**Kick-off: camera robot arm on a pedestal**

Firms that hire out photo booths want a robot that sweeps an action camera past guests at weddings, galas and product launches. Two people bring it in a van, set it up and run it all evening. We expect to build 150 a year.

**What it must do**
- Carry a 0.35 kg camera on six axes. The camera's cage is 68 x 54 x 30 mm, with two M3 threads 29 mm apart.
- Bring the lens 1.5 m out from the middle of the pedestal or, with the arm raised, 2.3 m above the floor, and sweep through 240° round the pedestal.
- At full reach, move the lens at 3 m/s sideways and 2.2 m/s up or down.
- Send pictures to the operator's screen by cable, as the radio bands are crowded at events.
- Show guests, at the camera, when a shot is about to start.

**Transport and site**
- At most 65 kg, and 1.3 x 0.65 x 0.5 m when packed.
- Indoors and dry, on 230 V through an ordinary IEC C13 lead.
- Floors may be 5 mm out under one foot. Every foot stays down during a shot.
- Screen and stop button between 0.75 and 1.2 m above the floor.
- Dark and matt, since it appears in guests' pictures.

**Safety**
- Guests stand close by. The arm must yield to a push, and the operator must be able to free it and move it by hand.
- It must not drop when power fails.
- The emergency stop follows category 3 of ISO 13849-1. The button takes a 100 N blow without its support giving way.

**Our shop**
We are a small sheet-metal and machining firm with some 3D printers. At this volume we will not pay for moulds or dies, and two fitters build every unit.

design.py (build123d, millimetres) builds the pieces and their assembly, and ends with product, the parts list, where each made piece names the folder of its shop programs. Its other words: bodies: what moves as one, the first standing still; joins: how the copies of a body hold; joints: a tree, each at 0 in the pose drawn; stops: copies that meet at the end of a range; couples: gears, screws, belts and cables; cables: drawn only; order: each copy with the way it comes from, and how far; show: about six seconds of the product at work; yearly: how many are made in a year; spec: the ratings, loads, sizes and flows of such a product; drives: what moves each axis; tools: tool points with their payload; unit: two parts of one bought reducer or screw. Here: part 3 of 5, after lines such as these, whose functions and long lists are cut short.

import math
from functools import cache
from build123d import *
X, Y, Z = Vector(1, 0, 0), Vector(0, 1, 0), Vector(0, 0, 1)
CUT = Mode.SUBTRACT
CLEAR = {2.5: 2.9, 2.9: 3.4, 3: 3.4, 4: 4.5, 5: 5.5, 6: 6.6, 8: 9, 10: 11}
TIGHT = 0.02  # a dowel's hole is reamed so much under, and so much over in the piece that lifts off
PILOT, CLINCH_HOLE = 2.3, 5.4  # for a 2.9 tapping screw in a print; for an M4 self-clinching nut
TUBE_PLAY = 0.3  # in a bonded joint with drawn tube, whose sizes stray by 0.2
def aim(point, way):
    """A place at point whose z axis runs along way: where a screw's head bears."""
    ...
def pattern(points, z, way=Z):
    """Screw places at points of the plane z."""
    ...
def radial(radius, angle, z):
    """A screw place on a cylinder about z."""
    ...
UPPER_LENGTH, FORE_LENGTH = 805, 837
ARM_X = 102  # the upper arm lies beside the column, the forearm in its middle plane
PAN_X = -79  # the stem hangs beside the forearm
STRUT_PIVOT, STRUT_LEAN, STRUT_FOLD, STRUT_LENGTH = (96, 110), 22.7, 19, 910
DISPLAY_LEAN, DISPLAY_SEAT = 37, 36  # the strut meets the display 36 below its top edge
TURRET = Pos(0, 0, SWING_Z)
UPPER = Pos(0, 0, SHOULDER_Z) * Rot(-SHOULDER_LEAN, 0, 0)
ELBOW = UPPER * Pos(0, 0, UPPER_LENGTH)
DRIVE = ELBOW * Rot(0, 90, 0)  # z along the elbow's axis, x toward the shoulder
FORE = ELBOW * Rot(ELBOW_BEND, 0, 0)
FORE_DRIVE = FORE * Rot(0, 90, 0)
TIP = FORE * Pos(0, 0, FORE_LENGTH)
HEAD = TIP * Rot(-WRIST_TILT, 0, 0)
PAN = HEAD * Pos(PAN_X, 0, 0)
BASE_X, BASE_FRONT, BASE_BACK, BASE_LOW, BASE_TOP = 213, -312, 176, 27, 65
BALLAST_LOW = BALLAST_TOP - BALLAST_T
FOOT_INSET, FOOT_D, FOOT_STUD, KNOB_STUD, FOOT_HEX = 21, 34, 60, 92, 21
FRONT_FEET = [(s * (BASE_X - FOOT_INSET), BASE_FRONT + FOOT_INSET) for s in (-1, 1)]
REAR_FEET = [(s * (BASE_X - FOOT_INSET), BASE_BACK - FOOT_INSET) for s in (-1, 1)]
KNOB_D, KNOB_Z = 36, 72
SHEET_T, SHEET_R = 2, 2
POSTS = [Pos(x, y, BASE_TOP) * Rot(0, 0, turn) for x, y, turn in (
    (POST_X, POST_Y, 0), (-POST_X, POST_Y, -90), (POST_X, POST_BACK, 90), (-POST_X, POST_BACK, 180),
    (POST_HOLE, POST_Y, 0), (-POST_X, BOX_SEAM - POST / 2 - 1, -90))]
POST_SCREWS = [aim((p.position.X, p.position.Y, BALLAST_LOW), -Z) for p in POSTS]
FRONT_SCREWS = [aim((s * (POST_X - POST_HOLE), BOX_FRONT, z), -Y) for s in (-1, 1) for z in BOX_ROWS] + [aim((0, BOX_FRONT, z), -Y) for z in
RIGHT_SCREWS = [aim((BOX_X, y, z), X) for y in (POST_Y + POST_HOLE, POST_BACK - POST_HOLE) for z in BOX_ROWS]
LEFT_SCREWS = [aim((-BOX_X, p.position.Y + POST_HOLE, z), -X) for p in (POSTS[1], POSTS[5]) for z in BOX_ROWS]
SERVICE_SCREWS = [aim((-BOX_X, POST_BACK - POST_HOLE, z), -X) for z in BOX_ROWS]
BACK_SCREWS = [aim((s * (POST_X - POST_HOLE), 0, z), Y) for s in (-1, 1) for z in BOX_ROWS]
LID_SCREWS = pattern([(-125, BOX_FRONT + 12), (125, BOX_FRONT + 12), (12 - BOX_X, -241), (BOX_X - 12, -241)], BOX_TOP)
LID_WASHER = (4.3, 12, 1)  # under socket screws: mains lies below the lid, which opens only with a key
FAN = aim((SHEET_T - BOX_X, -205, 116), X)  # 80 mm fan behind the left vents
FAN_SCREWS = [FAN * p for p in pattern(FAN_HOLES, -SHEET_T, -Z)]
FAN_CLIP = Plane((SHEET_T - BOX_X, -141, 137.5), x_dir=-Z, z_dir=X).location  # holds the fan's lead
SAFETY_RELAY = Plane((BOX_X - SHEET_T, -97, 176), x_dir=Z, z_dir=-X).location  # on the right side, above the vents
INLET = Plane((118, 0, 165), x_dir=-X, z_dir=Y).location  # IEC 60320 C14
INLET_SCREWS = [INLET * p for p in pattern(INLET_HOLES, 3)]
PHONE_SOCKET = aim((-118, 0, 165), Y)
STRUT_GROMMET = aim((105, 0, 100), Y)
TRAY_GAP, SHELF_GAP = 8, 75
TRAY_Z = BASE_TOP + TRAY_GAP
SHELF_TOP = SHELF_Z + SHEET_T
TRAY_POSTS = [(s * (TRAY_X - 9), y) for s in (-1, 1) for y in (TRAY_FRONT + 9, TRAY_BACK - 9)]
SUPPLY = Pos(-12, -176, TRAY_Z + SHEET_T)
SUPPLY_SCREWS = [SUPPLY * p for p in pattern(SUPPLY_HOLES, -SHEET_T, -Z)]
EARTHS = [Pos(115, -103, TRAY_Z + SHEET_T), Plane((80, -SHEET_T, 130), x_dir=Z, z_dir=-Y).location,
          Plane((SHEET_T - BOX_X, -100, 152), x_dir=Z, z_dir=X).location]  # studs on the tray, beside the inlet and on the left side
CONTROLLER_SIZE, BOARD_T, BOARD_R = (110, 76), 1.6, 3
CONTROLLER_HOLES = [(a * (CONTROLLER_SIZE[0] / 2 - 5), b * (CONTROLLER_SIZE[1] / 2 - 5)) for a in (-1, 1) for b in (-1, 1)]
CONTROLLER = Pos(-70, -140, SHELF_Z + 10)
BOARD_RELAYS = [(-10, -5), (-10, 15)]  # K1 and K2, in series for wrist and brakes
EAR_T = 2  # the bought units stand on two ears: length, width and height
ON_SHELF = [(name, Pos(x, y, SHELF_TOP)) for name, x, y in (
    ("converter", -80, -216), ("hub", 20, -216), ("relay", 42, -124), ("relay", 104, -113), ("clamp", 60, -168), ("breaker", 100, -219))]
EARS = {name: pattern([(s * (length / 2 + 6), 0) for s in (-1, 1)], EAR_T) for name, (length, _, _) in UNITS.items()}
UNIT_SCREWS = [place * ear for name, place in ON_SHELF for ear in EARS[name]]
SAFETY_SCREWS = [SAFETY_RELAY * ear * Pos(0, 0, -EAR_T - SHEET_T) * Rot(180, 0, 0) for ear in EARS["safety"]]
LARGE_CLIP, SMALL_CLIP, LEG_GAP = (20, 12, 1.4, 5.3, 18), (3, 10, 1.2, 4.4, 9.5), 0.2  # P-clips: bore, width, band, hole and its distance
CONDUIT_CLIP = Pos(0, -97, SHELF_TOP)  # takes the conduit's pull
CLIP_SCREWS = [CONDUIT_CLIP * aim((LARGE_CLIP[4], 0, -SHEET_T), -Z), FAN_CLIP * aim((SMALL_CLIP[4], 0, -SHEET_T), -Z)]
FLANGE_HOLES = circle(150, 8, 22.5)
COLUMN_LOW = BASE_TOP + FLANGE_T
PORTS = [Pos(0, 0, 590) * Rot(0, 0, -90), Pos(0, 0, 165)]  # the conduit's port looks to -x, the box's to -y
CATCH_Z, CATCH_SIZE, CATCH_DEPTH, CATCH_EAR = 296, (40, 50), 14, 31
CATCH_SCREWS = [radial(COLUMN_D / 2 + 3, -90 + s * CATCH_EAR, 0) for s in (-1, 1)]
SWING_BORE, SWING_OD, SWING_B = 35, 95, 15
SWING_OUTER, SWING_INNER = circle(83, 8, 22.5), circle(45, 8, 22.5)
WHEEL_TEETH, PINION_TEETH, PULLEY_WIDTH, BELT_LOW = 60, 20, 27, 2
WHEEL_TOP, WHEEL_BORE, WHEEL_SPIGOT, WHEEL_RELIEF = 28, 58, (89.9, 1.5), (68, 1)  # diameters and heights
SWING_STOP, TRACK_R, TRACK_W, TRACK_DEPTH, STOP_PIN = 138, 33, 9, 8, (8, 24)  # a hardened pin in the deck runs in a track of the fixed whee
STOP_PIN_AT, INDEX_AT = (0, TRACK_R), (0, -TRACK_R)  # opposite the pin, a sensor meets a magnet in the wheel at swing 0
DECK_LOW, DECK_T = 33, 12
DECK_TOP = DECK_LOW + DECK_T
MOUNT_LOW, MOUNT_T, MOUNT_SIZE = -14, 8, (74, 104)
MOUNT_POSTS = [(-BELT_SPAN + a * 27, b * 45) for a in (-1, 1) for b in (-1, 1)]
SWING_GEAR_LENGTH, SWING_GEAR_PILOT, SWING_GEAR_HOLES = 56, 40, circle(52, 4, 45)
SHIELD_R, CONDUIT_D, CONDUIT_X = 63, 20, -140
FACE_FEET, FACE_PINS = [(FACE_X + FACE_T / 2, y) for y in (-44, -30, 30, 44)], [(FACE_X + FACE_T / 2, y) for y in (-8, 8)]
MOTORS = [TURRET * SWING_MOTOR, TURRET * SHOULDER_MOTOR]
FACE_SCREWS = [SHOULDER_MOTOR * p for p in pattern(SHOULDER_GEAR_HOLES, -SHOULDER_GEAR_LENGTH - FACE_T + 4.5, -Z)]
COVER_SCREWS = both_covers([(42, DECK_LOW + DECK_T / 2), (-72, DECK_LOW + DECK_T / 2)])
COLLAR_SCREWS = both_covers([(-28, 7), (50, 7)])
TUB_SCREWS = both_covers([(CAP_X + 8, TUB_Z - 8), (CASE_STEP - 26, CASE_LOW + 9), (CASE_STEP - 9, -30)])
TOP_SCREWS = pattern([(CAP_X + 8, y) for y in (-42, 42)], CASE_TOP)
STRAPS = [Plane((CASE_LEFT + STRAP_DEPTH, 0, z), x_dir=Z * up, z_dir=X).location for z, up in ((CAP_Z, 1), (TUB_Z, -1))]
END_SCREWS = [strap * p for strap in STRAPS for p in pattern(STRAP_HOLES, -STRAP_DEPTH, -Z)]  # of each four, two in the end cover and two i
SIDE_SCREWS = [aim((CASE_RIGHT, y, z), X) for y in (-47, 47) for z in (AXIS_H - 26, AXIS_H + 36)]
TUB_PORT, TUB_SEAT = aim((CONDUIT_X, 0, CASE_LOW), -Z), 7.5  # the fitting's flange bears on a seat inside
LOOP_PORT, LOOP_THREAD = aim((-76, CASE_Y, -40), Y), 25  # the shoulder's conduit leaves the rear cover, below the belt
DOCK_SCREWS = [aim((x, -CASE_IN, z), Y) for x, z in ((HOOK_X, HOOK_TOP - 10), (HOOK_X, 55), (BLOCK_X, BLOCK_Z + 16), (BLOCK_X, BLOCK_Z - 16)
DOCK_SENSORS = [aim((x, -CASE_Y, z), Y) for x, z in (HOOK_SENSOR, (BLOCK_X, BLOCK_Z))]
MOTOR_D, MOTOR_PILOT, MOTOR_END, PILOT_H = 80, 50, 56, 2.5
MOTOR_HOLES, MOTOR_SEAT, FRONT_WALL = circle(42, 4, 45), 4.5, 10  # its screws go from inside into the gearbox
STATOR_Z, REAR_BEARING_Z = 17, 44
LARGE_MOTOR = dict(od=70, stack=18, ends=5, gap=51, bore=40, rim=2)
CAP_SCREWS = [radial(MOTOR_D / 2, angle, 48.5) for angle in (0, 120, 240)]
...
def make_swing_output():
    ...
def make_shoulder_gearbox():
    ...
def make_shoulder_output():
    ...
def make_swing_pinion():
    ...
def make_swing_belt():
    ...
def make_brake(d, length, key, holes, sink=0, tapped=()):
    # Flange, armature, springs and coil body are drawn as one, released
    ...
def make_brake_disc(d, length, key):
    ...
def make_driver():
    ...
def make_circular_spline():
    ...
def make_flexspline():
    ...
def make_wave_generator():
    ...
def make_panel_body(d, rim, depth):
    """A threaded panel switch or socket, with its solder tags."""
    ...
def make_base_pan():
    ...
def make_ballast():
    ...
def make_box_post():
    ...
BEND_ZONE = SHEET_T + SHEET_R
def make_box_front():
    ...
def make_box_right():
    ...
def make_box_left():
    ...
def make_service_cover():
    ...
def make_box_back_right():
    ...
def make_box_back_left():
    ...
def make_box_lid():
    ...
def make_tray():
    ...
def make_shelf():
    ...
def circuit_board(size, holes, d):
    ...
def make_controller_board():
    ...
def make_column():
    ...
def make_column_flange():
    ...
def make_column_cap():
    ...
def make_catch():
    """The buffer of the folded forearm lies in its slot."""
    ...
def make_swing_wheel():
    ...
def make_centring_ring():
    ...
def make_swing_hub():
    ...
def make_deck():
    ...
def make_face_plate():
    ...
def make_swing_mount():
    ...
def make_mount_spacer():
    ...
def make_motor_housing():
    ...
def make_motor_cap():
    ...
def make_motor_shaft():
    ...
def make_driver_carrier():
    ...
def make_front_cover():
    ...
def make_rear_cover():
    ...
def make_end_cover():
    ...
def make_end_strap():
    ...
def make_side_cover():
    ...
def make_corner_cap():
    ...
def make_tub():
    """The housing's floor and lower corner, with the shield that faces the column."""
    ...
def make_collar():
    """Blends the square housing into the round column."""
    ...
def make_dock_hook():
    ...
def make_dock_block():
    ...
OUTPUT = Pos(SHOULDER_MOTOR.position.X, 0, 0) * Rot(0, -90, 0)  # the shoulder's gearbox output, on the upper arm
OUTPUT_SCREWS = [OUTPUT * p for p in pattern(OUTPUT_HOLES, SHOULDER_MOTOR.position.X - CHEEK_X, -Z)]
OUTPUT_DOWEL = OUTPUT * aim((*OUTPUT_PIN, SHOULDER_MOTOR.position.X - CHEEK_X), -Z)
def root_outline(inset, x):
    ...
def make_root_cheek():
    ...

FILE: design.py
def make_tube_clamp():
    back, (shoulder, tip, lug) = CHEEK_X - ARM_X, CLAMP_LUG
    corners = [(back, -CLAMP_Y), (shoulder, -CLAMP_Y), (shoulder + 3, -lug), (tip, -lug), (tip, lug), (shoulder + 3, lug), (shoulder, CLAMP_Y), (back, CLAMP_Y)]
    with BuildPart() as clamp:
        with BuildSketch() as shape:
            Polygon(*corners, align=None)
            fillet(shape.vertices().filter_by(lambda v: abs(v.X - shoulder - 3) < 0.1), 3.5)
            Circle(CLAMP_BORE / 2, mode=CUT)
        extrude(amount=CLAMP_T / 2, both=True)
        chamfer(clamp.faces().sort_by(Axis.Z)[-1].inner_wires()[0].edges(), 0.5)
        slab(0, tip, -CLAMP_SLIT / 2, CLAMP_SLIT / 2, -CLAMP_T, CLAMP_T, CUT)
        drill([PINCH_SCREW], CLEAR[4], lug)
        drill([PINCH_SCREW], 4, 2 * lug)
        drill(CHEEK_SCREWS[1:3], 4, 12, CHEEK_T)
        tap(CHEEK_SCREWS[::3], 4, 9.5, CHEEK_T)
        drill(CLAMP_PINS, 4 + TIGHT, 10, CHEEK_T)
        drill([TUBE_PIN], TUBE_PIN_D + TIGHT, 10, CHEEK_T)
        tap(ROOT_SCREWS, 3, 8.5, ROOT_Y - CLAMP_Y)
    return clamp.part


def root_body():
    """The root's outside, with its collar and the way for the tube."""
    with BuildPart() as body:
        extrude(root_outline(0, CHEEK_X), ROOT_OUT - CHEEK_X)
        chamfer(body.faces().sort_by(Axis.X)[-1].edges(), 1.2)
        with Locations((ARM_X, 0, 0)):
            rod(ROOT_COLLAR[0], ROOT_TOP - ROOT_CORNER[1], ROOT_COLLAR[1])
        chamfer(body.faces().sort_by(Axis.Z)[-1].edges(), 2.5)
        drill([Pos(ARM_X, 0, ROOT_COLLAR[1])], UPPER_D + 0.6, 40)
    return body.part


def make_root_saddle():
    """It stays on the cheek, so that the cover lifts off sideways with the arm in place."""
    with BuildPart() as saddle:
        add(root_body())
        slab(CHEEK_X, ARM_X - 0.3, -ROOT_Y, ROOT_Y, ROOT_SEAM + 0.3, ROOT_COLLAR[1], Mode.INTERSECT)
        for s in (-1, 1):  # no feather edge along the seam
            slab(CHEEK_X, ARM_X - 10, s * 26, s * ROOT_Y, ROOT_SEAM, ROOT_TOP, CUT)
        drill(SADDLE_SCREWS, PILOT, 8.6, CHEEK_T)
    return saddle.part


def make_root_cover():
    front = Plane.XZ.offset(ROOT_Y - 4)
    with BuildPart() as cover:
        add(root_body())
        extrude(rounded(*CABLE_BOX[:4], 7, front), CABLE_BOX[4] + 4)
        with BuildPart() as channel:
            extrude(rounded(*CHANNEL[:4], 7, front), CHANNEL[4] + 4)
            chamfer(channel.faces().sort_by(Axis.Y)[0].edges(), 2)
        slab(ROOT_IN, CHEEK_X + 0.2, -ROOT_Y, ROOT_Y, ROOT_LOW, ROOT_TOP, CUT)
        slab(ROOT_IN, ARM_X, -ROOT_Y, ROOT_Y, ROOT_SEAM, ROOT_COLLAR[1], CUT)
        extrude(root_outline(ROOT_WALL, CHEEK_X), ROOT_OUT - ROOT_WALL - CHEEK_X, mode=CUT)
        for (x0, x1, _, _, height), through in ((CABLE_BOX, 4), (CHANNEL, 1.5)):
            extrude(rounded(x0 + 2.5, x1 - 2.5, *CABLE_ROOM, 4.5, front), height + through, mode=CUT)
        drill(CABLE_LID_SCREWS, PILOT, 9, SHEET_T)
        drill([ROOT_PORT], ROOT_PORT_D, 4)
        drill([clamp * p for clamp in CLAMPS[1:] for p in ROOT_SCREWS], CLEAR[3], 4)
    return cover.part


def make_cable_lid():
    with BuildPart() as lid:
        extrude(rounded(*CABLE_BOX[:4], 7, Plane.XZ.offset(-LID_Y)), -SHEET_T)
        drill([LOOP_END], CONDUIT_D + 0.2, SHEET_T)
        drill(CABLE_LID_SCREWS, CLEAR[2.9], SHEET_T)
    return lid.part


def clip_screw(tube):
    return aim((0, 2 - tube / 2 - CLIP_SIZE[2], 0), -Y)


def make_upper_tube():
    with BuildPart() as tube:
        with Locations((ARM_X, 0, 0)):
            rod(UPPER_D, UPPER_START, UPPER_END)
            rod(UPPER_D - 2 * UPPER_WALL, UPPER_START, UPPER_END, CUT)
        with BuildSketch(Plane.YZ.offset(CHEEK_X)):
            with Locations((0, UPPER_START)):
                SlotCenterToCenter(2 * (CLAMP_ROWS[0] - UPPER_START), TUBE_PIN_D + TIGHT, rotation=90)
        extrude(amount=12, mode=CUT)
        drill([TUBE_PORT], 12, 6)
        drill([Pos(0, 0, UPPER_LENGTH) * p for p in NECK_SCREWS], CLEAR[4], 8)
        drill([clip * clip_screw(UPPER_D) for clip in UPPER_CLIPS], PILOT, 14)
    return tube.part


def cable_clip(tube):
    """A saddle that holds two cables on a tube about z."""
    width, length, height = CLIP_SIZE
    extrude(rounded(-width / 2, width / 2, -tube / 2 - height, 6 - tube / 2, 4, Plane.XY.offset(-length / 2)), length)
    rod(tube, -length, length, CUT)
    with Locations(*[(x, y, 0) for x, y in clip_ways(tube)]):
        rod(CABLE_D + 0.6, -length, length, CUT)
        slab(-CABLE_D / 2 - 0.3, CABLE_D / 2 + 0.3, 0, 8, -length, length, CUT)
    drill([clip_screw(tube)], CLEAR[2.9], 10)
    drill([clip_screw(tube)], 6, 2, -2)


def clip_ways(tube):
    return [(s * CLIP_CABLE, -math.sqrt((tube / 2 + CABLE_D / 2 + 0.1) ** 2 - CLIP_CABLE ** 2)) for s in (-1, 1)]


def make_upper_clip():
    with BuildPart() as clip:
        cable_clip(UPPER_D)
    return clip.part


def make_forearm_clip():
    with BuildPart() as clip:
        cable_clip(FORE_D)
    return clip.part


# ================================================================ elbow
def elbow_body(inset, rows):
    """The drop-shaped pod: a neck that widens from the tube into half a barrel."""
    with BuildPart() as pod:
        loft([rounded(x0 + inset, x1 - inset, inset - half, half - inset, r - inset, Plane.XY.offset(z)) for z, x0, x1, half, r in rows])
        _, x0, x1, half, r = rows[-1]
        with BuildSketch() as crown:
            add(rounded(x0 + inset, x1 - inset, inset - half, half - inset, r - inset))
            split(bisect_by=Plane.XZ, keep=Keep.BOTTOM)
        revolve(crown.sketch, Axis.X, 180)
    return pod.part

@cache
def elbow_shell():
    along = aim((0, 0, 0), X)
    with BuildPart() as shell:
        add(elbow_body(0, SHELL_ROWS))
        revolve(outline(chamfered([(0, SHELL_IN), (2 * SHELL_R - 0.6, SHELL_IN, 1), (2 * SHELL_R - 0.6, 75), (0, 75)]), Plane.ZX), Axis.X)
        with BuildPart(mode=CUT):
            add(elbow_body(SHELL_WALL + 0.4, SHELL_ROWS))
            slab(0, 140, -50, 50, -120, -64, CUT)  # the neck stays solid round the tube
        with Locations(along):
            rod(DRIVE_D + 0.4, 0, DRIVE_END + 3.4, CUT)
        with Locations((ARM_X, 0, 0)):
            rod(UPPER_D + 0.35, -120, -30, CUT)
        drill(NECK_SCREWS, CLEAR[4], 4)
        drill(NECK_SCREWS, 8.2, 15.05, -15)
        with Locations(*BARREL_SCREWS):
            rod(6.9, 0, 2, CUT)
            CounterSinkHole(CLEAR[3] / 2, 3.45, 4, counter_sink_angle=90)
    return shell.part


def make_elbow_shell_front():
    # The shell parts along its middle, so that the drive is reached with the arm in place
    with BuildPart() as half:
        add(elbow_shell())
        slab(0, 140, -0.1, 50, -120, 50, CUT)
    return half.part


def make_elbow_shell_rear():
    with BuildPart() as half:
        add(elbow_shell())
        slab(0, 140, -50, 0.1, -120, 50, CUT)
    return half.part


def make_elbow_plug():
    with BuildPart() as plug:
        turned(ELBOW_PLUG)
        drill(pattern(PLUG_HOLES, PLUG_FLOOR, -Z), CLEAR[4], 10)
        drill(pattern(PLUG_PINS, -DRIVE_FLAT), 4 - TIGHT, 6)
        drill(pattern([PLUG_PORT], -DRIVE_FLAT), 8, PLUG_PORT_DEPTH)
        drill(pattern([MOTOR_PORT], PLUG_FLOOR, -Z), 6, 10)
        drill([Pos(-ARM_X, 0, 0) * p for p in NECK_SCREWS], 4, 10)
    return plug.part


def make_bearing_retainer():
    with BuildPart() as ring:
        turned(RETAINER)
        with Locations(*pattern(RETAINER_HOLES, OUTPUT_Z - 5, -Z)):
            CounterSinkHole(CLEAR[3] / 2, 3.36, counter_sink_angle=90)
    return ring.part


def make_gear_housing():
    with BuildPart() as housing:
        turned(GEAR_HOUSING)
        tap(pattern(RETAINER_HOLES, OUTPUT_Z, -Z), 3, 8.5)
        tap(pattern(SPLINE_HOLES, SPLINE_Z), 3, 7)
        tap(pattern(DRIVE_HOLES, DRIVE_SEAM), 3, 9)
        drill([Rot(0, -90, 0) * p for p in BARREL_SCREWS], 3, 16)
    return housing.part


def make_elbow_hub():
    with BuildPart() as hub:
        turned(ELBOW_HUB)
        tap(pattern(KNUCKLE_HOLES, ELBOW_HUB[0][1], -Z), 4, 9.5)
        tap(pattern(FLEX_HOLES, FLEX_Z), 5, 10)
    return hub.part


def make_elbow_motor_housing():
    with BuildPart() as housing:
        turned(ELBOW_HOUSING)
        slab(DRIVE_FLAT, DRIVE_D, -DRIVE_D, DRIVE_D, PLUG_SEAT, DRIVE_END, CUT)  # the plug's seat
        drill([Rot(0, -90, 0) * p for p in PLUG_SCREWS], 4, 10, 10)
        drill(pattern(DRIVE_HOLES, DRIVE_END), CLEAR[3], DRIVE_END - DRIVE_SEAM)
        drill([Rot(0, -90, 0) * Pos(ARM_X, 0, 0) * p for p in pattern([MOTOR_PORT], -DRIVE_FLAT, -Z)], 6, 10)
        with Locations(*LID_RADIALS):
            rod(6.72, 0, 1, CUT)
            CounterSinkHole(CLEAR[3] / 2, 3.36, 11, counter_sink_angle=90)
        drill([Rot(0, -90, 0) * Pos(ARM_X, 0, 0) * p for p in pattern(PLUG_PINS, -DRIVE_FLAT, -Z)], 4 + TIGHT, 10)
        drill([GREASE_PORT], 4, 9, -1)
    return housing.part


def make_elbow_lid():
    with BuildPart() as lid:
        turned(ELBOW_LID)
        drill(pattern(SMALL_BRAKE_HOLES, LID_TOP), 3, LID_TOP - LID_LOW)
        tap(LID_RADIALS, 3, 7.5, (DRIVE_D - LID_D) / 2 - 0.2)
    return lid.part


def make_elbow_shaft():
    with BuildPart() as shaft:
        turned(ELBOW_SHAFT)
        slab(WAVE_FLAT, 5, -5, 5, WAVE_SET_Z - 2.5, WAVE_SET_Z + 2.5, CUT)
        keyway(SMALL_KEY)
        tap([aim((0, 0, ELBOW_SHAFT[0][1]), -Z)], 4, 8.5)
        drill([Pos(0, 0, SMALL_TAIL)], MAGNET_D + 0.1, 1.5)
    return shaft.part


# ================================================================ forearm
KNUCKLE_SCREWS = [Rot(0, 90, 0) * p for p in pattern(KNUCKLE_HOLES, KNUCKLE_FLOOR, -Z)]


def knuckle_outline(x):
    (nose, taper) = KNUCKLE_NOSE
    with BuildSketch(Plane.YZ.offset(x)) as shape:
        Polygon((-KNUCKLE_Y, KNUCKLE_BACK), (KNUCKLE_Y, KNUCKLE_BACK), (KNUCKLE_Y, taper), (nose + 1, KNUCKLE_FRONT), (-nose - 1, KNUCKLE_FRONT), (-KNUCKLE_Y, taper), align=None)
        fillet(shape.vertices().filter_by(lambda v: v.Y < taper + 1), KNUCKLE_R)
    return shape.sketch


def make_knuckle():
    with BuildPart() as knuckle:
        extrude(knuckle_outline(-KNUCKLE_X), 2 * KNUCKLE_X)
        chamfer(knuckle.faces().sort_by(Axis.X)[0].edges() + knuckle.faces().sort_by(Axis.X)[-1].edges(), KNUCKLE_EDGE - 1)
        with Locations(aim((0, 0, 0), X)):
            rod(KNUCKLE_RELIEF[0], KNUCKLE_RELIEF[1], KNUCKLE_X, CUT)
            rod(KNUCKLE_BOSS, KNUCKLE_RELIEF[1], OUTPUT_Z)
            rod(30.01, OUTPUT_Z - 3, OUTPUT_Z, CUT)
            rod(KNUCKLE_POCKET, -KNUCKLE_X, KNUCKLE_FLOOR, CUT)
        drill(KNUCKLE_SCREWS, CLEAR[4], 13)
        rod(FORE_D + TUBE_PLAY, FORE_START, KNUCKLE_FRONT, CUT)
        drill([KNUCKLE_SCREW], 8, 3, -3)
        drill([KNUCKLE_SCREW], CLEAR[4], KNUCKLE_Y)
        drill([KNUCKLE_SCREW], 4, 2 * KNUCKLE_Y)
        drill([BUFFER], 4, 12)
    return knuckle.part


def make_forearm_tube():
    with BuildPart() as tube:
        rod(FORE_D, FORE_START, FORE_LENGTH + FORE_END)
        rod(FORE_D - 2 * FORE_WALL, FORE_START, FORE_LENGTH + FORE_END, CUT)
        drill([KNUCKLE_SCREW], CLEAR[4], 2 * KNUCKLE_Y)
        drill([radial(FORE_D / 2, 0, FORE_LENGTH + ROLL_PIN_Z)], 3, FORE_D)
        drill([clip * clip_screw(FORE_D) for clip in FORE_CLIPS], PILOT, 14)
    return tube.part


# ================================================================ wrist
ROLL_SET = radial(SERVO_FLAT + 6, 90, ROLL_SET_Z)
TILT_SET = radial(SERVO_FLAT + 5, 90, TILT_SET_Z)


def make_roll_spindle():
    d, low, width = CIRCLIP_GROOVE
    with BuildPart() as spindle:
        turned(ROLL_SPINDLE)
        with BuildPart(mode=CUT):
            turned([(d, low), (22, low), (22, low + width), (d, low + width)])
        drill([ROLL_SET], 4, 9, -1)
        drill([radial(FORE_D / 2, 0, ROLL_PIN_Z)], 3, FORE_D)
    return spindle.part


def make_tilt_shaft():
    with BuildPart() as shaft:
        turned(TILT_SHAFT)
        drill([TILT_SET], 4, 8, -1.5)
        tap([Pos(0, 0, TILT_END)], 4, 10.5)
        drill(pattern(TILT_PINS, TILT_END), 2.5 - TIGHT, 6)
    return shaft.part


def servo_room(place):
    extrude(rounded(-SERVO_END - 0.1, SERVO_L - SERVO_END + 0.1, -SERVO_W / 2 - 0.1, SERVO_W / 2 + 0.1, 3, Plane(place).offset(0.1)), -SERVO_H - 0.1, mode=CUT)


@cache
def tip_housing():
    """Sleeve, flat body and neck in one, with the seats of two servos, the roll bearings and the neck."""
    r = SLEEVE_D / 2
    section = lambda z, inset=0: rounded(TIP_IN + inset, TIP_OUT - inset, inset - TIP_Y, TIP_Y - inset, TIP_R - inset, Plane.XY.offset(z))
    start, end, height, width = BLISTER
    with BuildPart() as tip:
        extrude(section(TIP_START), TIP_END - TIP_START)
        fillet(tip.faces().sort_by(Axis.Z)[-1].edges(), TIP_R - 0.5)
        loft([rounded(-r, r, -r, r, r - 0.2, Plane.XY.offset(SLEEVE_END)), section(TIP_START)], ruled=True)
        turned([(0, SLEEVE_START), (SLEEVE_D - 2, SLEEVE_START), (SLEEVE_D + 0.2, SLEEVE_START + 5), (SLEEVE_D + 0.2, SLEEVE_END), (0, SLEEVE_END)])
        extrude(outline([(TIP_OUT - 1, start), (TIP_OUT + height, start), (TIP_OUT + height, TIP_PORTS[0] + 4), (TIP_OUT + 3, TIP_PORTS[0] + 10), (TIP_OUT + 3, end - 3), (TIP_OUT - 1, end + 2)], Plane.XZ), width / 2, both=True)
        with Locations(TILT):
            rod(NECK_D, 0, RING_SEAM)
            rod(HORN_D + 1, -2, RING_SEAM, CUT)
            rod(RING_SPIGOT + BOND, RING_START - BOND, RING_SEAM, CUT)
        rod(FORE_D + 1.25, SLEEVE_START, ROLL_BEARINGS[0], CUT)
        rod(21.5, SLEEVE_START, TIP_START, CUT)
        rod(32 + BOND, ROLL_BEARINGS[0] - 1, ROLL_BEARINGS[0] + 7, CUT)
        rod(32 + BOND, ROLL_BEARINGS[1], CIRCLIP_Z + 0.3, CUT)
        rod(27, ROLL_BEARINGS[0], ROLL_BEARINGS[0] + 8, CUT)
        rod(27, ROLL_BEARINGS[1] - 1, TIP_START + 3, CUT)
        servo_room(ROLL_SERVO)
        servo_room(TILT_SERVO)
        with BuildPart(mode=CUT):
            extrude(section(-129, TIP_WALL), 86)
            slab(6, 20, -5, 5, -133, -34)  # to the servos' sockets
            with Locations(*SHELL_SCREWS[2:]):
                rod(9.5, -25, 20, CUT)
        with Locations((TIP_OUT + 2.2, 0, 0)):
            rod(CABLE_D + 0.8, start, TIP_PORTS[0], CUT)
        slab(TIP_OUT - 4, TIP_OUT + 4.5, -2.4, 2.4, TIP_PORTS[0] - 7, TIP_PORTS[0] + 3, CUT)
        drill([aim((TIP_OUT + 4, 0, TIP_PORTS[1]), X)], CABLE_D + 0.8, 8)
        drill(TILT_SERVO_SCREWS + ROLL_SERVO_SCREWS, CLEAR[2.5], 5)
        drill(ROLL_SERVO_SCREWS, 5.2, 15, -15)
        drill(SHELL_PINS, 3.1, 10.6, -0.3)
    return tip.part


LYING = Rot(0, 90, 0)  # the two shells lie lengthwise on the printer's bed


def make_tip_top():
    with BuildPart() as shell:
        add(LYING * tip_housing())
        split(bisect_by=Plane.XZ, keep=Keep.BOTTOM)
        drill([LYING * p for p in SHELL_SCREWS], CLEAR[2.9], 5)
        drill([LYING * p for p in SHELL_SCREWS], 6, 16, -16)
        for screw in SHELL_SCREWS[:2]:  # on the sleeve the counterbores open outward
            with Locations(LYING * Pos(screw.position)):
                slab(0, math.copysign(8, screw.position.X), 0, 16, -3, 3, CUT)
    return shell.part


def make_tip_bottom():
    with BuildPart() as shell:
        add(LYING * tip_housing())
        split(bisect_by=Plane.XZ, keep=Keep.TOP)
        drill([LYING * p for p in SHELL_SCREWS], PILOT, 14)
        drill([LYING * RELEASE], 12.2, 4)
    return shell.part


def make_neck_ring():
    with BuildPart() as ring:
        turned(NECK_RING)
        drill([TILT_SET], CLEAR[4], 4, -6)  # the shaft's set screw goes in here
    return ring.part


def head_outline(inset, z, radius=HEAD_R):
    return rounded(HEAD_OUT + inset, HEAD_IN - inset, inset - HEAD_Y, HEAD_Y - inset, radius, Plane.XY.offset(z))


def make_head():
    with BuildPart() as head:
        extrude(head_outline(0, HEAD_LOW), HEAD_TOP - HEAD_LOW)
        chamfer(head.faces().sort_by(Axis.Z)[0].edges(), 1.5)
        extrude(head_outline(HEAD_WALL, HEAD_LEDGE), HEAD_TOP - HEAD_LEDGE, mode=CUT)
        extrude(rounded(HEAD_OUT + HEAD_WALL, -HEAD_SEAT, HEAD_WALL - HEAD_Y, HEAD_Y - HEAD_WALL, HEAD_R, Plane.XY.offset(HEAD_LEDGE)), HEAD_LOW + HEAD_FLOOR - HEAD_LEDGE, mode=CUT)
        with Locations(TILT):
            rod(HEAD_SOCKET, 0, TILT_END, CUT)
            rod(CLEAR[4], 0, HEAD_SEAT, CUT)
            drill(pattern(TILT_PINS, HEAD_SEAT), 2.5 + TIGHT, 5)
        drill([aim((HEAD_OUT, 0, 0), -X)], 8, 4)  # the head's screw goes in here
        drill([aim((PAN_X, 0, HEAD_LOW), -Z)], HORN_D + 1, HEAD_FLOOR)
        drill(PAN_SERVO_SCREWS, CLEAR[2.5], HEAD_FLOOR)
        drill([LASER], LASER_SEAT, 8, -3)
        drill(SOUND_HOLES, 2.2, HEAD_WALL)
        drill([HEAD_PORT], HEAD_GROMMET[0], HEAD_WALL)
        slab(HEAD_IN - HEAD_WALL, HEAD_IN, -HEAD_GROMMET[0] / 2, HEAD_GROMMET[0] / 2, HEAD_PORT.position.Z, HEAD_TOP, CUT)  # the cable is laid in with its plug on
        drill(DIFFUSER_SCREWS, CLEAR[2.9], HEAD_WALL)
    return head.part


def make_diffuser():
    lip = HEAD_WALL + 0.15
    with BuildPart() as diffuser:
        extrude(head_outline(0, HEAD_TOP), DIFFUSER_H)
        fillet(diffuser.faces().sort_by(Axis.Z)[-1].edges(), HEAD_R - 0.5)
        extrude(head_outline(lip, HEAD_TOP), -DIFFUSER_LIP)
        extrude(head_outline(lip + DIFFUSER_WALL, HEAD_TOP + DIFFUSER_H - 2, HEAD_R - DIFFUSER_WALL), -DIFFUSER_H - DIFFUSER_LIP, mode=CUT)
        slab(HEAD_IN - 6, HEAD_IN, -3.5, 3.5, HEAD_TOP - DIFFUSER_LIP, HEAD_TOP, CUT)  # clears the cable
        with Locations(*DIFFUSER_SCREWS):
            slab(-3.5, 3.5, -3.5, 3.5, -lip, -10)
        drill(DIFFUSER_SCREWS, PILOT, 10)
    return diffuser.part


def make_head_board():
    with BuildPart() as board:
        circuit_board(HEAD_BOARD_SIZE, HEAD_BOARD_HOLES, 2.7)
    return board.part


def make_stem():
    sole = STEM_LOW + STEM_SOLE
    side = [(STEM_FOOT / 2, STEM_LOW), (STEM_FOOT / 2, sole), (STEM_WAIST / 2, sole), (STEM_WAIST / 2, STEM_TOP - 16), (STEM_HEAD / 2, STEM_TOP - 5), (STEM_HEAD / 2, STEM_TOP)]
    with BuildPart() as stem:
        with BuildSketch(Plane.XZ) as shape:
            Polygon(*side, *[(-x, z) for x, z in side[::-1]], align=None)
            waist = lambda: shape.vertices().filter_by(lambda v: abs(abs(v.X) - STEM_WAIST / 2) < 0.01).group_by(Axis.Y)
            fillet(waist()[0], 3.5)
            fillet(waist()[-1], 20)
        extrude(amount=STEM_T / 2, both=True)
        chamfer(stem.faces().sort_by(Axis.Y)[0].edges() + stem.faces().sort_by(Axis.Y)[-1].edges(), 1)
        drill([Pos(0, 0, STEM_TOP)], SERVO_SHAFT[0] + 0.02, 13)
        with BuildPart(mode=CUT):  # the drill goes deeper than the reamer
            turned([(0, STEM_TOP), (7.8, STEM_TOP), (7.8, STEM_TOP - 13.6), (0, STEM_TOP - 15.9)])
        drill([STEM_CLAMP], 4, 8)
        drill([STEM_PIN], 3, STEM_HEAD, -STEM_HEAD / 2)
        drill(STEM_SCREWS, CLEAR[3], STEM_SOLE)
    return stem.part


# ================================================================ strut and display
def make_strut():
    half = STRUT_W / 2
    with BuildPart() as strut:
        with BuildSketch(Plane.XY.offset(-STRUT_TAIL)):
            RectangleRounded(STRUT_W, STRUT_W, 3)
            RectangleRounded(STRUT_W - 2 * STRUT_WALL, STRUT_W - 2 * STRUT_WALL, 1, mode=CUT)
        extrude(amount=STRUT_TAIL + STRUT_LENGTH + STRUT_W)
        split(bisect_by=Plane((0, 0, STRUT_LENGTH), z_dir=Z.rotate(Axis.X, -MITRE)), keep=Keep.BOTTOM)
        drill([aim((half, 0, 0), X)], 8.2, STRUT_W)
        drill([aim((-half, 0, LATCH_Z), -X)], LATCH_PIN + 0.1, 4)
        drill(STRUT_PORTS, 14, 4)
    return strut.part


def make_end_plate():
    width, low, top = END_PLATE
    with BuildPart() as plate:
        extrude(rounded(-width / 2, width / 2, low, top, 5, Plane.XZ), END_PLATE_T)
        drill(PLATE_SCREWS, CLEAR[4], END_PLATE_T)
        drill([aim((0, 0, -DISPLAY_SEAT), Y)], 16, END_PLATE_T)
    return plate.part


def make_bracket_right():
    (front, back), low = BRACKET_Y, BASE_TOP + BRACKET_T + BRACKET_R
    with BuildPart() as bracket:
        with BuildSketch(Plane.YZ.offset(BRACKET_IN)) as cheek:
            Polygon((front, low), (back, low), (back, BRACKET_TOP - 36), (back - 12, BRACKET_TOP), (front + 18, BRACKET_TOP), (front, STRUT_PIVOT[1] + 12), align=None)
            fillet(cheek.vertices().filter_by(lambda v: v.Y > low + 1), 8)
        extrude(amount=BRACKET_T)
        flange(Vector(BRACKET_IN + BRACKET_T, (front + back) / 2, low), -Z, X, back - front, BRACKET_FOOT - BRACKET_T - BRACKET_R, BRACKET_T, BRACKET_R)
        drill([aim((BRACKET_IN, *STRUT_PIVOT), -X)], 8.2, BRACKET_T)
        drill([aim(p + X * BRACKET_IN, -X) for p in STOPS], CLEAR[6], BRACKET_T)
        drill(BRACKET_SCREWS[2:], CLEAR[6], BRACKET_T)
    return bracket.part


def make_bracket_left():
    with BuildPart() as bracket:
        add(make_bracket_right())
        mirror(about=Plane.YZ, mode=Mode.REPLACE)
        drill([LATCH], LATCH_THREAD + 0.5, BRACKET_T, BOSS_LENGTH)
    return bracket.part


def make_latch_boss():
    with BuildPart() as boss:
        rod(BOSS_D, -BOSS_LENGTH, 0)
        Hole(LATCH_THREAD / 2)
    return boss.part


def make_display_housing():
    half_x, half_z, middle = DISPLAY_W / 2 - BEND_ZONE, DISPLAY_H / 2 - BEND_ZONE, Vector(0, SHEET_T, -DISPLAY_H / 2)
    with BuildPart() as housing:
        slab(-half_x, half_x, 0, SHEET_T, middle.Z - half_z, middle.Z + half_z)
        for out, reach, half in ((X, half_x, half_z), (-X, half_x, half_z), (Z, half_z, half_x), (-Z, half_z, half_x)):
            flange(middle + out * reach, out, Y, 2 * half, DISPLAY_D - BEND_ZONE)
        drill(PLATE_SCREWS, CLINCH_HOLE, SHEET_T, END_PLATE_T)
        drill(POD_SCREWS, CLINCH_HOLE, SHEET_T, SHEET_T - POD_BACK)
        drill(DISPLAY_SCREWS, CLEAR[3], SHEET_T)
        drill([aim((0, SHEET_T, -DISPLAY_SEAT), Y)], 16, SHEET_T)
    return housing.part


def pod_outline(inset, y, low=POD_LOW):
    return rounded(inset - POD_W / 2, POD_W / 2 - inset, low + inset, POD_TOP - inset, POD_W / 2 - inset - 0.5, Plane.XZ.offset(-y))


def make_stop_pod():
    """It stands on the display's back and reaches over its top edge."""
    with BuildPart() as pod:
        extrude(pod_outline(0, 0), -POD_BACK)
        with BuildPart() as hood:
            extrude(pod_outline(0, POD_FRONT, 3), POD_FRONT)
            fillet(hood.faces().sort_by(Axis.Y)[-1].edges(), 4)
        extrude(pod_outline(POD_WALL, POD_FRONT - POD_WALL, 3), POD_FRONT - POD_BACK, mode=CUT)
        slab(-7, 7, POD_BACK, -POD_WALL, -4, 14, CUT)
        with Locations(*POD_LID_SCREWS):
            rod(7, -SHEET_T, -SHEET_T - 11)
        drill([STOP_BUTTON], 16.2, POD_WALL)
        drill(POD_LID_SCREWS, PILOT, 9, SHEET_T)
        drill(POD_SCREWS, CLEAR[4], -POD_BACK, SHEET_T)
    return pod.part


def make_pod_lid():
    with BuildPart() as lid:
        extrude(pod_outline(0.5, POD_BACK), SHEET_T)
        drill(POD_LID_SCREWS, CLEAR[2.9], SHEET_T)
        drill(POD_SCREWS, CLEAR[4], SHEET_T)
        drill([POD_GLAND], 8, SHEET_T)
    return lid.part


# ================================================================ screws: standard size, link, places
def on(frame, places):
    return [frame * place for place in places]


def on_motors(places):
    return [motor * place for motor in MOTORS for place in places]


def behind(places, depth):
    """The places of nuts at the far end of screws."""
    return [place * Pos(0, 0, -depth) * Rot(180, 0, 0) for place in places]


SWING, SHOULDER = MOTORS
PIVOT_BOLT = aim((BRACKET_IN + BRACKET_T, *STRUT_PIVOT), X)
STOP_BOLTS = [aim(p + X * (BRACKET_IN + BRACKET_T), X) for p in STOPS]
PINION_WASHER = (5.3, 20, 1.5)
# Machine screws in the joints and the arm are class 12.9 (button and countersunk heads 10.9), and go in with thread locker.
SCREWS = {
    "Flange screw": ("ISO4762 M8x30", "base", pattern(FLANGE_HOLES, COLUMN_LOW)),
    "Post screw": ("ISO4762 M6x30", "base", POST_SCREWS),
    "Panel screw": ("ISO7380 M4x10", "base", FRONT_SCREWS + RIGHT_SCREWS + LEFT_SCREWS + SERVICE_SCREWS + BACK_SCREWS),
    "Lid screw": ("ISO4762 M4x10", "base", [place * Pos(0, 0, LID_WASHER[2]) for place in LID_SCREWS]),
    "Fan screw": ("ISO7380 M4x35", "base", FAN_SCREWS),
    "Inlet screw": ("ISO7380 M3x10", "base", INLET_SCREWS),
    "Supply screw": ("ISO7380 M4x6", "base", SUPPLY_SCREWS),
    "Earth screw": ("ISO7380 M4x10", "base", behind(EARTHS, SHEET_T)),
    "Shelf screw": ("ISO7380 M4x8", "base", pattern(TRAY_POSTS, SHELF_TOP)),
    "Unit screw": ("ISO7380 M4x8", "base", UNIT_SCREWS),
    "Safety relay screw": ("ISO7380 M4x10", "base", SAFETY_SCREWS),
    "Conduit clip screw": ("ISO7380 M5x12", "base", CLIP_SCREWS[:1]),
    "Fan clip screw": ("ISO7380 M4x10", "base", CLIP_SCREWS[1:]),
    "Controller screw": ("ISO7380 M3x6", "base", on(CONTROLLER, pattern(CONTROLLER_HOLES, BOARD_T))),
    "Catch screw": ("ISO7380 M4x8", "base", on(Pos(0, 0, CATCH_Z), CATCH_SCREWS)),
    "Bracket screw": ("ISO4762 M6x20", "base", BRACKET_SCREWS),
    "Pivot bolt": ("ISO4762 M8x45", "base", [PIVOT_BOLT]),
    "Stop bolt": ("ISO4762 M6x45", "base", STOP_BOLTS),
    "Wheel screw": ("ISO4762 M4x50", "base", on(TURRET, pattern(SWING_OUTER, WHEEL_TOP))),
    "Deck screw": ("ISO4762 M4x55", "turret", on(TURRET, pattern(SWING_INNER, DECK_TOP))),

    "Face plate screw": ("ISO4762 M5x25", "turret", on(TURRET, pattern(FACE_FEET, DECK_LOW, -Z))),
    "Mount screw": ("ISO4762 M5x60", "turret", on(TURRET, pattern(MOUNT_POSTS, DECK_TOP + WASHER[5][2]))),
    "Swing gearbox screw": ("ISO7380 M5x16", "turret", on(SWING, pattern(SWING_GEAR_HOLES, -SWING_GEAR_LENGTH - MOUNT_T, -Z))),
    "Shoulder gearbox screw": ("ISO4762 M4x16", "turret", on(TURRET, FACE_SCREWS)),
    "Pinion screw": ("ISO4762 M5x12", "pinion", on(SWING, pattern([(0, 0)], PINION_END - PINION_WASHER[2], -Z))),
    "Motor screw": ("ISO4762 M4x12", "turret", on_motors(pattern(MOTOR_HOLES, MOTOR_SEAT))),
    "Swing hub screw": ("ISO4026 M4x5", "swing rotor", [SWING * HUB_SET]),
    "Shoulder hub screw": ("ISO4026 M4x5", "shoulder rotor", [SHOULDER * HUB_SET]),
    "Motor cap screw": ("ISO7380 M3x10", "turret", on_motors(CAP_SCREWS)),
    "Brake screw": ("ISO4762 M3x25", "turret", on_motors(pattern(BRAKE_HOLES, MOTOR_END + BRAKE_LENGTH + CARRIER_T))),
    "Swing driver screw": ("ISO7380 M3x10", "turret", on(SWING, pattern(DRIVER_HOLES, DRIVER_Z + BOARD_T))),
    "Shoulder driver screw": ("ISO4762 M3x30", "turret", on(SHOULDER, pattern(DRIVER_HOLES, STACK_Z + BOARD_T + WASHER[3][2]))),
    "Cover screw": ("ISO7380 M3x8", "turret", on(TURRET, COVER_SCREWS + SIDE_SCREWS)),
    "Cover tapping screw": ("TAPPING 2.9x9.5", "turret", on(TURRET, COLLAR_SCREWS + TUB_SCREWS + TOP_SCREWS)),
    "End screw": ("ISO7380 M3x10", "turret", on(TURRET, END_SCREWS)),
    "Dock screw": ("TAPPING 2.9x9.5", "turret", on(TURRET, DOCK_SCREWS)),
    "Output screw": ("ISO4762 M5x16", "upper arm", on(UPPER, OUTPUT_SCREWS)),
    "Cheek screw": ("ISO7380 M4x16", "upper arm", [UPPER * clamp * p for clamp in CLAMPS for p in CHEEK_SCREWS]),
    "Pinch screw": ("ISO4762 M4x30", "upper arm", [UPPER * clamp * PINCH_SCREW for clamp in CLAMPS]),
    "Saddle screw": ("TAPPING 2.9x16", "upper arm", on(UPPER, SADDLE_SCREWS)),
    "Root cover screw": ("ISO7380 M3x10", "upper arm", [UPPER * clamp * p for clamp in CLAMPS[1:] for p in ROOT_SCREWS]),
    "Cable lid screw": ("TAPPING 2.9x9.5", "upper arm", on(UPPER, CABLE_LID_SCREWS)),
    "Upper clip screw": ("TAPPING 2.9x9.5", "upper arm", [UPPER * clip * clip_screw(UPPER_D) for clip in UPPER_CLIPS]),
    "Neck screw": ("ISO7380 M4x8", "upper arm", on(ELBOW, NECK_SCREWS)),
    "Barrel screw": ("ISO10642 M3x10", "upper arm", on(ELBOW, BARREL_SCREWS)),
    "Grease plug": ("ISO4026 M4x5", "upper arm", [DRIVE * GREASE_PORT]),
    "Plug screw": ("ISO4762 M4x16", "upper arm", on(ELBOW, PLUG_SCREWS)),
    "Retainer screw": ("ISO10642 M3x12", "upper arm", on(DRIVE, pattern(RETAINER_HOLES, OUTPUT_Z - 5, -Z))),
    "Spline screw": ("ISO4762 M3x12", "upper arm", on(DRIVE, pattern(SPLINE_HOLES, SPLINE_Z + SPLINE_W))),
    "Elbow housing screw": ("ISO4762 M3x55", "upper arm", on(DRIVE, pattern(DRIVE_HOLES, DRIVE_END))),
    "Elbow lid screw": ("ISO10642 M3x16", "upper arm", on(DRIVE, LID_RADIALS)),
    "Elbow brake screw": ("ISO4762 M3x16", "upper arm", on(DRIVE, pattern(SMALL_BRAKE_HOLES, SMALL_TAIL - BRAKE_SINK))),
    "Encoder screw": ("ISO7380 M2.5x8", "upper arm", on(DRIVE, pattern(ENCODER_HOLES, SMALL_TAIL + ENCODER_GAP + BOARD_T))),
    "Wave set screw": ("ISO4026 M3x6", "elbow rotor", [DRIVE * radial(WAVE_FLAT + 6, 0, WAVE_SET_Z)]),  # one of the hub's two
    "Wave end screw": ("ISO4762 M4x8", "elbow rotor", on(DRIVE, pattern([(0, 0)], SPLINE_Z - WASHER[4][2], -Z))),
    "Flexspline screw": ("ISO4762 M5x12", "forearm", on(FORE_DRIVE, pattern(FLEX_HOLES, FLEX_Z + FLEX_BOSS))),
    "Knuckle screw": ("ISO4762 M4x20", "forearm", on(FORE, KNUCKLE_SCREWS)),
    "Cross screw": ("ISO7380 M4x45", "forearm", [FORE * KNUCKLE_SCREW]),
    "Forearm clip screw": ("TAPPING 2.9x9.5", "forearm", [FORE * clip * clip_screw(FORE_D) for clip in FORE_CLIPS]),
    "Roll set screw": ("ISO4026 M4x6", "forearm", [TIP * ROLL_SET]),
    "Tip screw": ("TAPPING 2.9x13", "tip", on(TIP, SHELL_SCREWS)),
    "Roll servo screw": ("ISO7380 M2.5x10", "tip", on(TIP, ROLL_SERVO_SCREWS)),
    "Tilt servo screw": ("ISO7380 M2.5x8", "tip", on(TIP, TILT_SERVO_SCREWS)),
    "Tilt set screw": ("ISO4026 M4x5", "head", [HEAD * TILT * TILT_SET]),
    "Head screw": ("ISO7380 M4x12", "head", [HEAD * TILT * Pos(0, 0, HEAD_SEAT)]),
    "Pan servo screw": ("ISO7380 M2.5x8", "head", on(HEAD, PAN_SERVO_SCREWS)),
    "Head board screw": ("ISO7380 M2.5x10", "head", on(HEAD * HEAD_BOARD, pattern(HEAD_BOARD_HOLES, BOARD_T))),
    "Diffuser screw": ("TAPPING 2.9x9.5", "head", on(HEAD, DIFFUSER_SCREWS)),
    "Cage screw": ("ISO4762 M3x8", "camera", on(PAN, STEM_SCREWS)),
    "Plate screw": ("ISO7380 M4x8", "strut", on(DISPLAY, PLATE_SCREWS)),
    "Display screw": ("ISO7380 M3x8", "strut", on(DISPLAY, DISPLAY_SCREWS)),
    "Pod screw": ("ISO7380 M4x25", "strut", on(DISPLAY, POD_SCREWS)),
    "Pod lid screw": ("TAPPING 2.9x9.5", "strut", on(DISPLAY, POD_LID_SCREWS)),
}


def screws(name):
    size, _, places = SCREWS[name]
    standard, d, length = size.replace(" M", " ").replace("x", " ").split()
    return [place * make_screw(standard, float(d), float(length)) for place in places]


LARGE_STATORS, SMALL_STATOR = on_motors([Pos(0, 0, STATOR_Z)]), DRIVE * Pos(0, 0, SMALL_STATOR_Z)
FRONT_BEARINGS, REAR_BEARINGS = on_motors([Pos(0, 0, 1)]), on_motors([Pos(0, 0, REAR_BEARING_Z)])
ELBOW_BEARINGS = [DRIVE * Pos(0, 0, z) for z in SMALL_BEARINGS]
ROLL_SEATS, TILT_SEATS = [TIP * Pos(0, 0, z) for z in ROLL_BEARINGS], [TIP * TILT * Pos(0, 0, z) for z in TILT_BEARINGS]
SWING_ROLLERS, ELBOW_ROLLERS = (SWING_B, 66, 6), (OUTPUT_B, 42.1, 3.8)  # width, pitch circle, roller
DRIVERS = on_motors([Pos(0, 0, DRIVER_Z)]) + [SHOULDER * Pos(0, 0, STACK_Z)]
MAGNETS = on_motors([Pos(0, 0, MOTOR_TAIL - 1.5)]) + [DRIVE * Pos(0, 0, SMALL_TAIL - 1.5)]
SERVOS = [TIP * ROLL_SERVO, TIP * TILT_SERVO, HEAD * PAN_SERVO]
SERVO_SHAFTS = [TIP * ROLL_SERVO, HEAD * TILT_SERVO, HEAD * PAN_SERVO]
BRAKES, ELBOW_BRAKE, ENCODER = on_motors([Pos(0, 0, MOTOR_END)]), DRIVE * Pos(0, 0, LID_TOP), DRIVE * Pos(0, 0, SMALL_TAIL + ENCODER_GAP)
CLINCH_NUTS = (behind(LID_SCREWS, 2 * SHEET_T) + behind(UNIT_SCREWS, EAR_T + SHEET_T)
               + on(DISPLAY, behind(PLATE_SCREWS, END_PLATE_T + SHEET_T) + behind(POD_SCREWS, 2 * SHEET_T - POD_BACK)))
BRACKET_SPAN = 2 * (BRACKET_IN + BRACKET_T)
units = lambda kind: [place * make_unit(name) for name, place in ON_SHELF if name == kind]

if __name__ == "__main__":
    assembly = Compound(children=[
        Pos() * make_base_pan(),  # Base pan-1
        Pos() * make_ballast(),  # Ballast-1
        *[Pos(x, y) * make_foot(FOOT_STUD) for x, y in FRONT_FEET],  # Front foot
        *[Pos(x, y) * make_foot(KNOB_STUD) for x, y in REAR_FEET],  # Rear foot
        *[place * make_nut(10) for place in pattern(FRONT_FEET, BALLAST_LOW, -Z)],  # Foot nut
        *[Pos(x, y, KNOB_Z) * make_star_knob() for x, y in REAR_FEET],  # Star knob
        *[place * make_box_post() for place in POSTS],  # Box post
        Pos() * make_box_front(),  # Box front-1
        Pos() * make_box_right(),  # Box right-1
        Pos() * make_box_left(),  # Box left-1
        Pos() * make_service_cover(),  # Service cover-1
        Pos() * make_box_back_right(),  # Box back right-1
        Pos() * make_box_back_left(),  # Box back left-1
        Pos() * make_box_lid(),  # Box lid-1
        *[place * make_sleeve(*LID_WASHER) for place in LID_SCREWS],  # Lid washer
        *[place * make_clinch_nut() for place in CLINCH_NUTS],  # Clinch nut
        FAN * make_fan_frame(),  # Fan frame-1
        FAN * make_fan_rotor(),  # Fan rotor-1
        *[place * make_nut(4) for place in behind(FAN_SCREWS, SHEET_T + 25)],  # Fan nut
        FAN_CLIP * make_p_clip(*SMALL_CLIP),  # Fan clip-1
        behind(CLIP_SCREWS[1:], SHEET_T + 2 * SMALL_CLIP[2] + LEG_GAP)[0] * make_nut(4),  # Fan clip nut-1
        INLET * make_inlet(),  # Mains inlet-1
        *[place * make_nut(3) for place in behind(INLET_SCREWS, SHEET_T + 3)],  # Inlet nut
        PHONE_SOCKET * make_panel_body(22, 27, 24),  # Phone socket-1
        behind([PHONE_SOCKET], SHEET_T)[0] * make_nut(22),  # Socket nut-1
        STRUT_GROMMET * make_grommet(14, 18, 10),  # Box grommet-1
        *[place * make_standoff(TRAY_GAP, 10) for place in pattern(TRAY_POSTS, BASE_TOP)],  # Tray standoff
        *[place * make_standoff(SHELF_GAP, 8) for place in pattern(TRAY_POSTS, TRAY_Z + SHEET_T)],  # Shelf standoff
        Pos() * make_tray(),  # Tray-1
        Pos() * make_shelf(),  # Shelf-1
        SUPPLY * make_supply(),  # Power supply-1
        *[place * make_ring_terminal() for place in EARTHS],  # Earth terminal
        *[place * Pos(0, 0, 0.8) * make_sleeve(*LOCK_WASHER) for place in EARTHS],  # Earth washer
        *[place * Pos(0, 0, 0.8 + LOCK_WASHER[2]) * make_nut(4) for place in EARTHS],  # Earth nut
        *units("converter"),  # Converter
        *units("hub"),  # USB hub
        *units("relay"),  # Stop relay
        *units("clamp"),  # Braking clamp
        *units("breaker"),  # Breaker
        SAFETY_RELAY * make_unit("safety"),  # Safety relay-1
        *[SAFETY_RELAY * ear * make_nut(4) for ear in EARS["safety"]],  # Safety relay nut
        CONDUIT_CLIP * make_p_clip(*LARGE_CLIP),  # Conduit clip-1
        behind(CLIP_SCREWS[:1], SHEET_T + 2 * LARGE_CLIP[2] + LEG_GAP)[0] * make_nut(5),  # Conduit clip nut-1
        *[CONTROLLER * place * make_sleeve(3, 4.2, 10) for place in pattern(CONTROLLER_HOLES, -10)],  # Board standoff
        CONTROLLER * make_controller_board(),  # Controller board-1
        *[CONTROLLER * Pos(x, y, BOARD_T) * make_board_relay() for x, y in BOARD_RELAYS],  # Board relay
        Pos(0, 0, BASE_TOP) * make_column_flange(),  # Column flange-1
        Pos() * make_column(),  # Column-1
        TURRET * make_column_cap(),  # Column cap-1
        *[port * make_port_grommet() for port in PORTS],  # Port grommet
        Pos(0, 0, CATCH_Z) * make_catch(),  # Catch-1
        TURRET * Pos(0, 0, -SWING_B) * make_roller_outer(SWING_OD, *SWING_ROLLERS, SWING_OUTER),  # Swing bearing outer-1
        TURRET * Pos(0, 0, -SWING_B) * make_roller_inner(SWING_BORE, *SWING_ROLLERS, SWING_INNER),  # Swing bearing inner-1
        TURRET * make_swing_wheel(),  # Swing wheel-1
        TURRET * make_centring_ring(),  # Centring ring-1
        TURRET * Pos(*INDEX_AT, WHEEL_TOP - MAGNET_T) * make_sleeve(0, MAGNET_D, MAGNET_T),  # Index magnet-1
        TURRET * make_swing_hub(),  # Swing hub-1
        TURRET * Pos(0, 0, BELT_LOW) * make_swing_belt(),  # Swing belt-1
        TURRET * make_deck(),  # Deck-1
        TURRET * Pos(*STOP_PIN_AT, DECK_TOP - STOP_PIN[1]) * make_sleeve(0, *STOP_PIN),  # Stop pin-1
        TURRET * Pos(*INDEX_AT, DECK_LOW) * make_sleeve(0, 6, DECK_T),  # Index sensor-1
        TURRET * make_face_plate(),  # Face plate-1
        *[TURRET * place * make_sleeve(0, 4, 20) for place in pattern(FACE_PINS, DECK_TOP - 11.5)],  # Face plate dowel
        TURRET * make_swing_mount(),  # Swing mount-1
        *[TURRET * place * make_mount_spacer() for place in pattern(MOUNT_POSTS, MOUNT_LOW + MOUNT_T)],  # Mount spacer
        *[TURRET * place * make_sleeve(*WASHER[5]) for place in pattern(MOUNT_POSTS, DECK_TOP)],  # Mount washer
        SWING * make_swing_gearbox(),  # Swing gearbox-1
        SWING * make_gearbox_input(),  # Swing gearbox input-1
        SWING * make_swing_output(),  # Swing gearbox output-1
        SWING * key_seat(PINION_KEY) * make_key(PINION_KEY),  # Pinion key-1
        SWING * make_swing_pinion(),  # Swing pinion-1
        SWING * Pos(0, 0, PINION_END - PINION_WASHER[2]) * make_sleeve(*PINION_WASHER),  # Pinion washer-1
        SHOULDER * make_shoulder_gearbox(),  # Shoulder gearbox-1
        SHOULDER * make_gearbox_input(),  # Shoulder gearbox input-1
        UPPER * OUTPUT * make_shoulder_output(),  # Shoulder gearbox output-1
        *[motor * make_motor_housing() for motor in MOTORS],  # Motor housing
        *[motor * make_motor_cap() for motor in MOTORS],  # Motor cap
        *[motor * make_motor_shaft() for motor in MOTORS],  # Motor shaft
        *[motor * key_seat(SHAFT_KEY) * make_key(SHAFT_KEY) for motor in MOTORS],  # Motor key
        *[place * make_stator(**LARGE_MOTOR) for place in LARGE_STATORS],  # Large stator
        *[place * make_windings(**LARGE_MOTOR) for place in LARGE_STATORS],  # Large windings
        *[place * make_rotor(**LARGE_MOTOR) for place in LARGE_STATORS],  # Large rotor
        *[place * make_inner_ring("6002") for place in FRONT_BEARINGS],  # Front bearing inner
        *[place * make_outer_ring("6002") for place in FRONT_BEARINGS],  # Front bearing outer
        *[place * make_inner_ring("6001") for place in REAR_BEARINGS],  # Rear bearing inner
        *[place * make_outer_ring("6001") for place in REAR_BEARINGS],  # Rear bearing outer
        *[place * make_sleeve(0, MAGNET_D, MAGNET_T) for place in MAGNETS],  # Encoder magnet
        *[place * make_driver() for place in DRIVERS],  # Servo driver
        *[driver * place * make_sleeve(3.2, 6, 5) for driver in DRIVERS[:2] for place in pattern(DRIVER_HOLES, -5)],  # Driver spacer
        *[DRIVERS[2] * place * make_sleeve(3.2, 6, STACK_GAP) for place in pattern(DRIVER_HOLES, -STACK_GAP)],  # Long spacer
        *[DRIVERS[2] * place * make_sleeve(*WASHER[3]) for place in pattern(DRIVER_HOLES, BOARD_T)],  # Driver washer
        *[motor * key_seat(BRAKE_KEY) * make_key(BRAKE_KEY) for motor in MOTORS],  # Brake key
        *[place * make_brake(*LARGE_BRAKE, BRAKE_HOLES) for place in BRAKES],  # Brake
        *[place * make_brake_disc(*LARGE_BRAKE) for place in BRAKES],  # Brake disc
        *[place * Pos(0, 0, BRAKE_LENGTH) * make_driver_carrier() for place in BRAKES],  # Driver carrier
        TURRET * make_front_cover(),  # Front cover-1
        TURRET * make_rear_cover(),  # Rear cover-1
        TURRET * make_end_cover(),  # End cover-1
        *[TURRET * place * make_end_strap() for place in STRAPS],  # End strap
        TURRET * make_side_cover(),  # Side cover-1
        TURRET * make_corner_cap(),  # Corner cap-1
        TURRET * make_tub(),  # Tub-1
        TURRET * make_collar(),  # Collar-1
        TURRET * make_dock_hook(),  # Dock hook-1
        TURRET * make_dock_block(),  # Dock block-1
        *[TURRET * place * Pos(0, 0, -12) * make_sleeve(0, 6, 12) for place in DOCK_SENSORS],  # Dock sensor
        TURRET * LOOP_PORT * make_loop_connector(),  # Loop connector-1
        TURRET * behind([LOOP_PORT], SHEET_T)[0] * make_nut(LOOP_THREAD),  # Connector nut-1
        TURRET * TUB_PORT * make_tub_connector(),  # Tub connector-1
        UPPER * make_root_cheek(),  # Root cheek-1
        UPPER * OUTPUT_DOWEL * Pos(0, 0, -11.5) * make_sleeve(0, 5, 12),  # Output dowel-1
        *[UPPER * clamp * make_tube_clamp() for clamp in CLAMPS],  # Tube clamp
        *[UPPER * clamp * place * Pos(0, 0, -16) * make_sleeve(0, 4, 16) for clamp in CLAMPS for place in CLAMP_PINS],  # Clamp dowel
        UPPER * CLAMPS[0] * TUBE_PIN * Pos(0, 0, -20) * make_sleeve(0, TUBE_PIN_D, 20),  # Tube dowel-1
        UPPER * make_root_saddle(),  # Root saddle-1
        UPPER * make_root_cover(),  # Root cover-1
        UPPER * make_cable_lid(),  # Cable lid-1
        UPPER * LOOP_END * make_arm_connector(),  # Arm connector-1
        UPPER * make_upper_tube(),  # Upper tube-1
        UPPER * TUBE_PORT * Pos(0, 0, -3.5) * make_sleeve(10, 11.95, 4),  # Tube bush-1
        *[UPPER * clip * make_upper_clip() for clip in UPPER_CLIPS],  # Upper clip
        ELBOW * Pos(ARM_X, 0, 0) * make_elbow_plug(),  # Elbow plug-1
        ELBOW * Pos(ARM_X, 0, 0) * Pos(*PLUG_PORT, PLUG_FLOOR) * make_sleeve(6.6, 7.95, -DRIVE_FLAT - PLUG_FLOOR),  # Plug bush-1
        ELBOW * Pos(ARM_X, 0, 0) * Pos(*MOTOR_PORT, PLUG_FLOOR) * make_sleeve(4.6, 5.95, 16),  # Motor bush-1
        *[ELBOW * Pos(ARM_X, 0, 0) * place * make_sleeve(0, 4, 10) for place in pattern(PLUG_PINS, -DRIVE_FLAT - 5.5)],  # Plug dowel
        ELBOW * make_elbow_shell_front(),  # Elbow shell front-1
        ELBOW * make_elbow_shell_rear(),  # Elbow shell rear-1
        DRIVE * make_gear_housing(),  # Gear housing-1
        DRIVE * make_bearing_retainer(),  # Bearing retainer-1
        DRIVE * Pos(0, 0, OUTPUT_Z) * make_roller_outer(55, *ELBOW_ROLLERS),  # Elbow bearing outer-1
        DRIVE * Pos(0, 0, OUTPUT_Z) * make_roller_inner(30, *ELBOW_ROLLERS),  # Elbow bearing inner-1
        FORE_DRIVE * make_elbow_hub(),  # Elbow hub-1
        FORE_DRIVE * Pos(0, 0, SPLINE_Z) * make_flexspline(),  # Flexspline-1
        DRIVE * Pos(0, 0, SPLINE_Z) * make_circular_spline(),  # Circular spline-1
        DRIVE * Pos(0, 0, SPLINE_Z) * make_wave_generator(),  # Wave generator-1
        DRIVE * Pos(0, 0, SPLINE_Z - WASHER[4][2]) * make_sleeve(*WASHER[4]),  # Wave washer-1
        DRIVE * Pos(0, 0, WAVE_TOP) * make_sleeve(8.1, 11, SMALL_BEARINGS[0] - WAVE_TOP),  # Wave spacer-1
        DRIVE * make_elbow_motor_housing(),  # Elbow motor housing-1
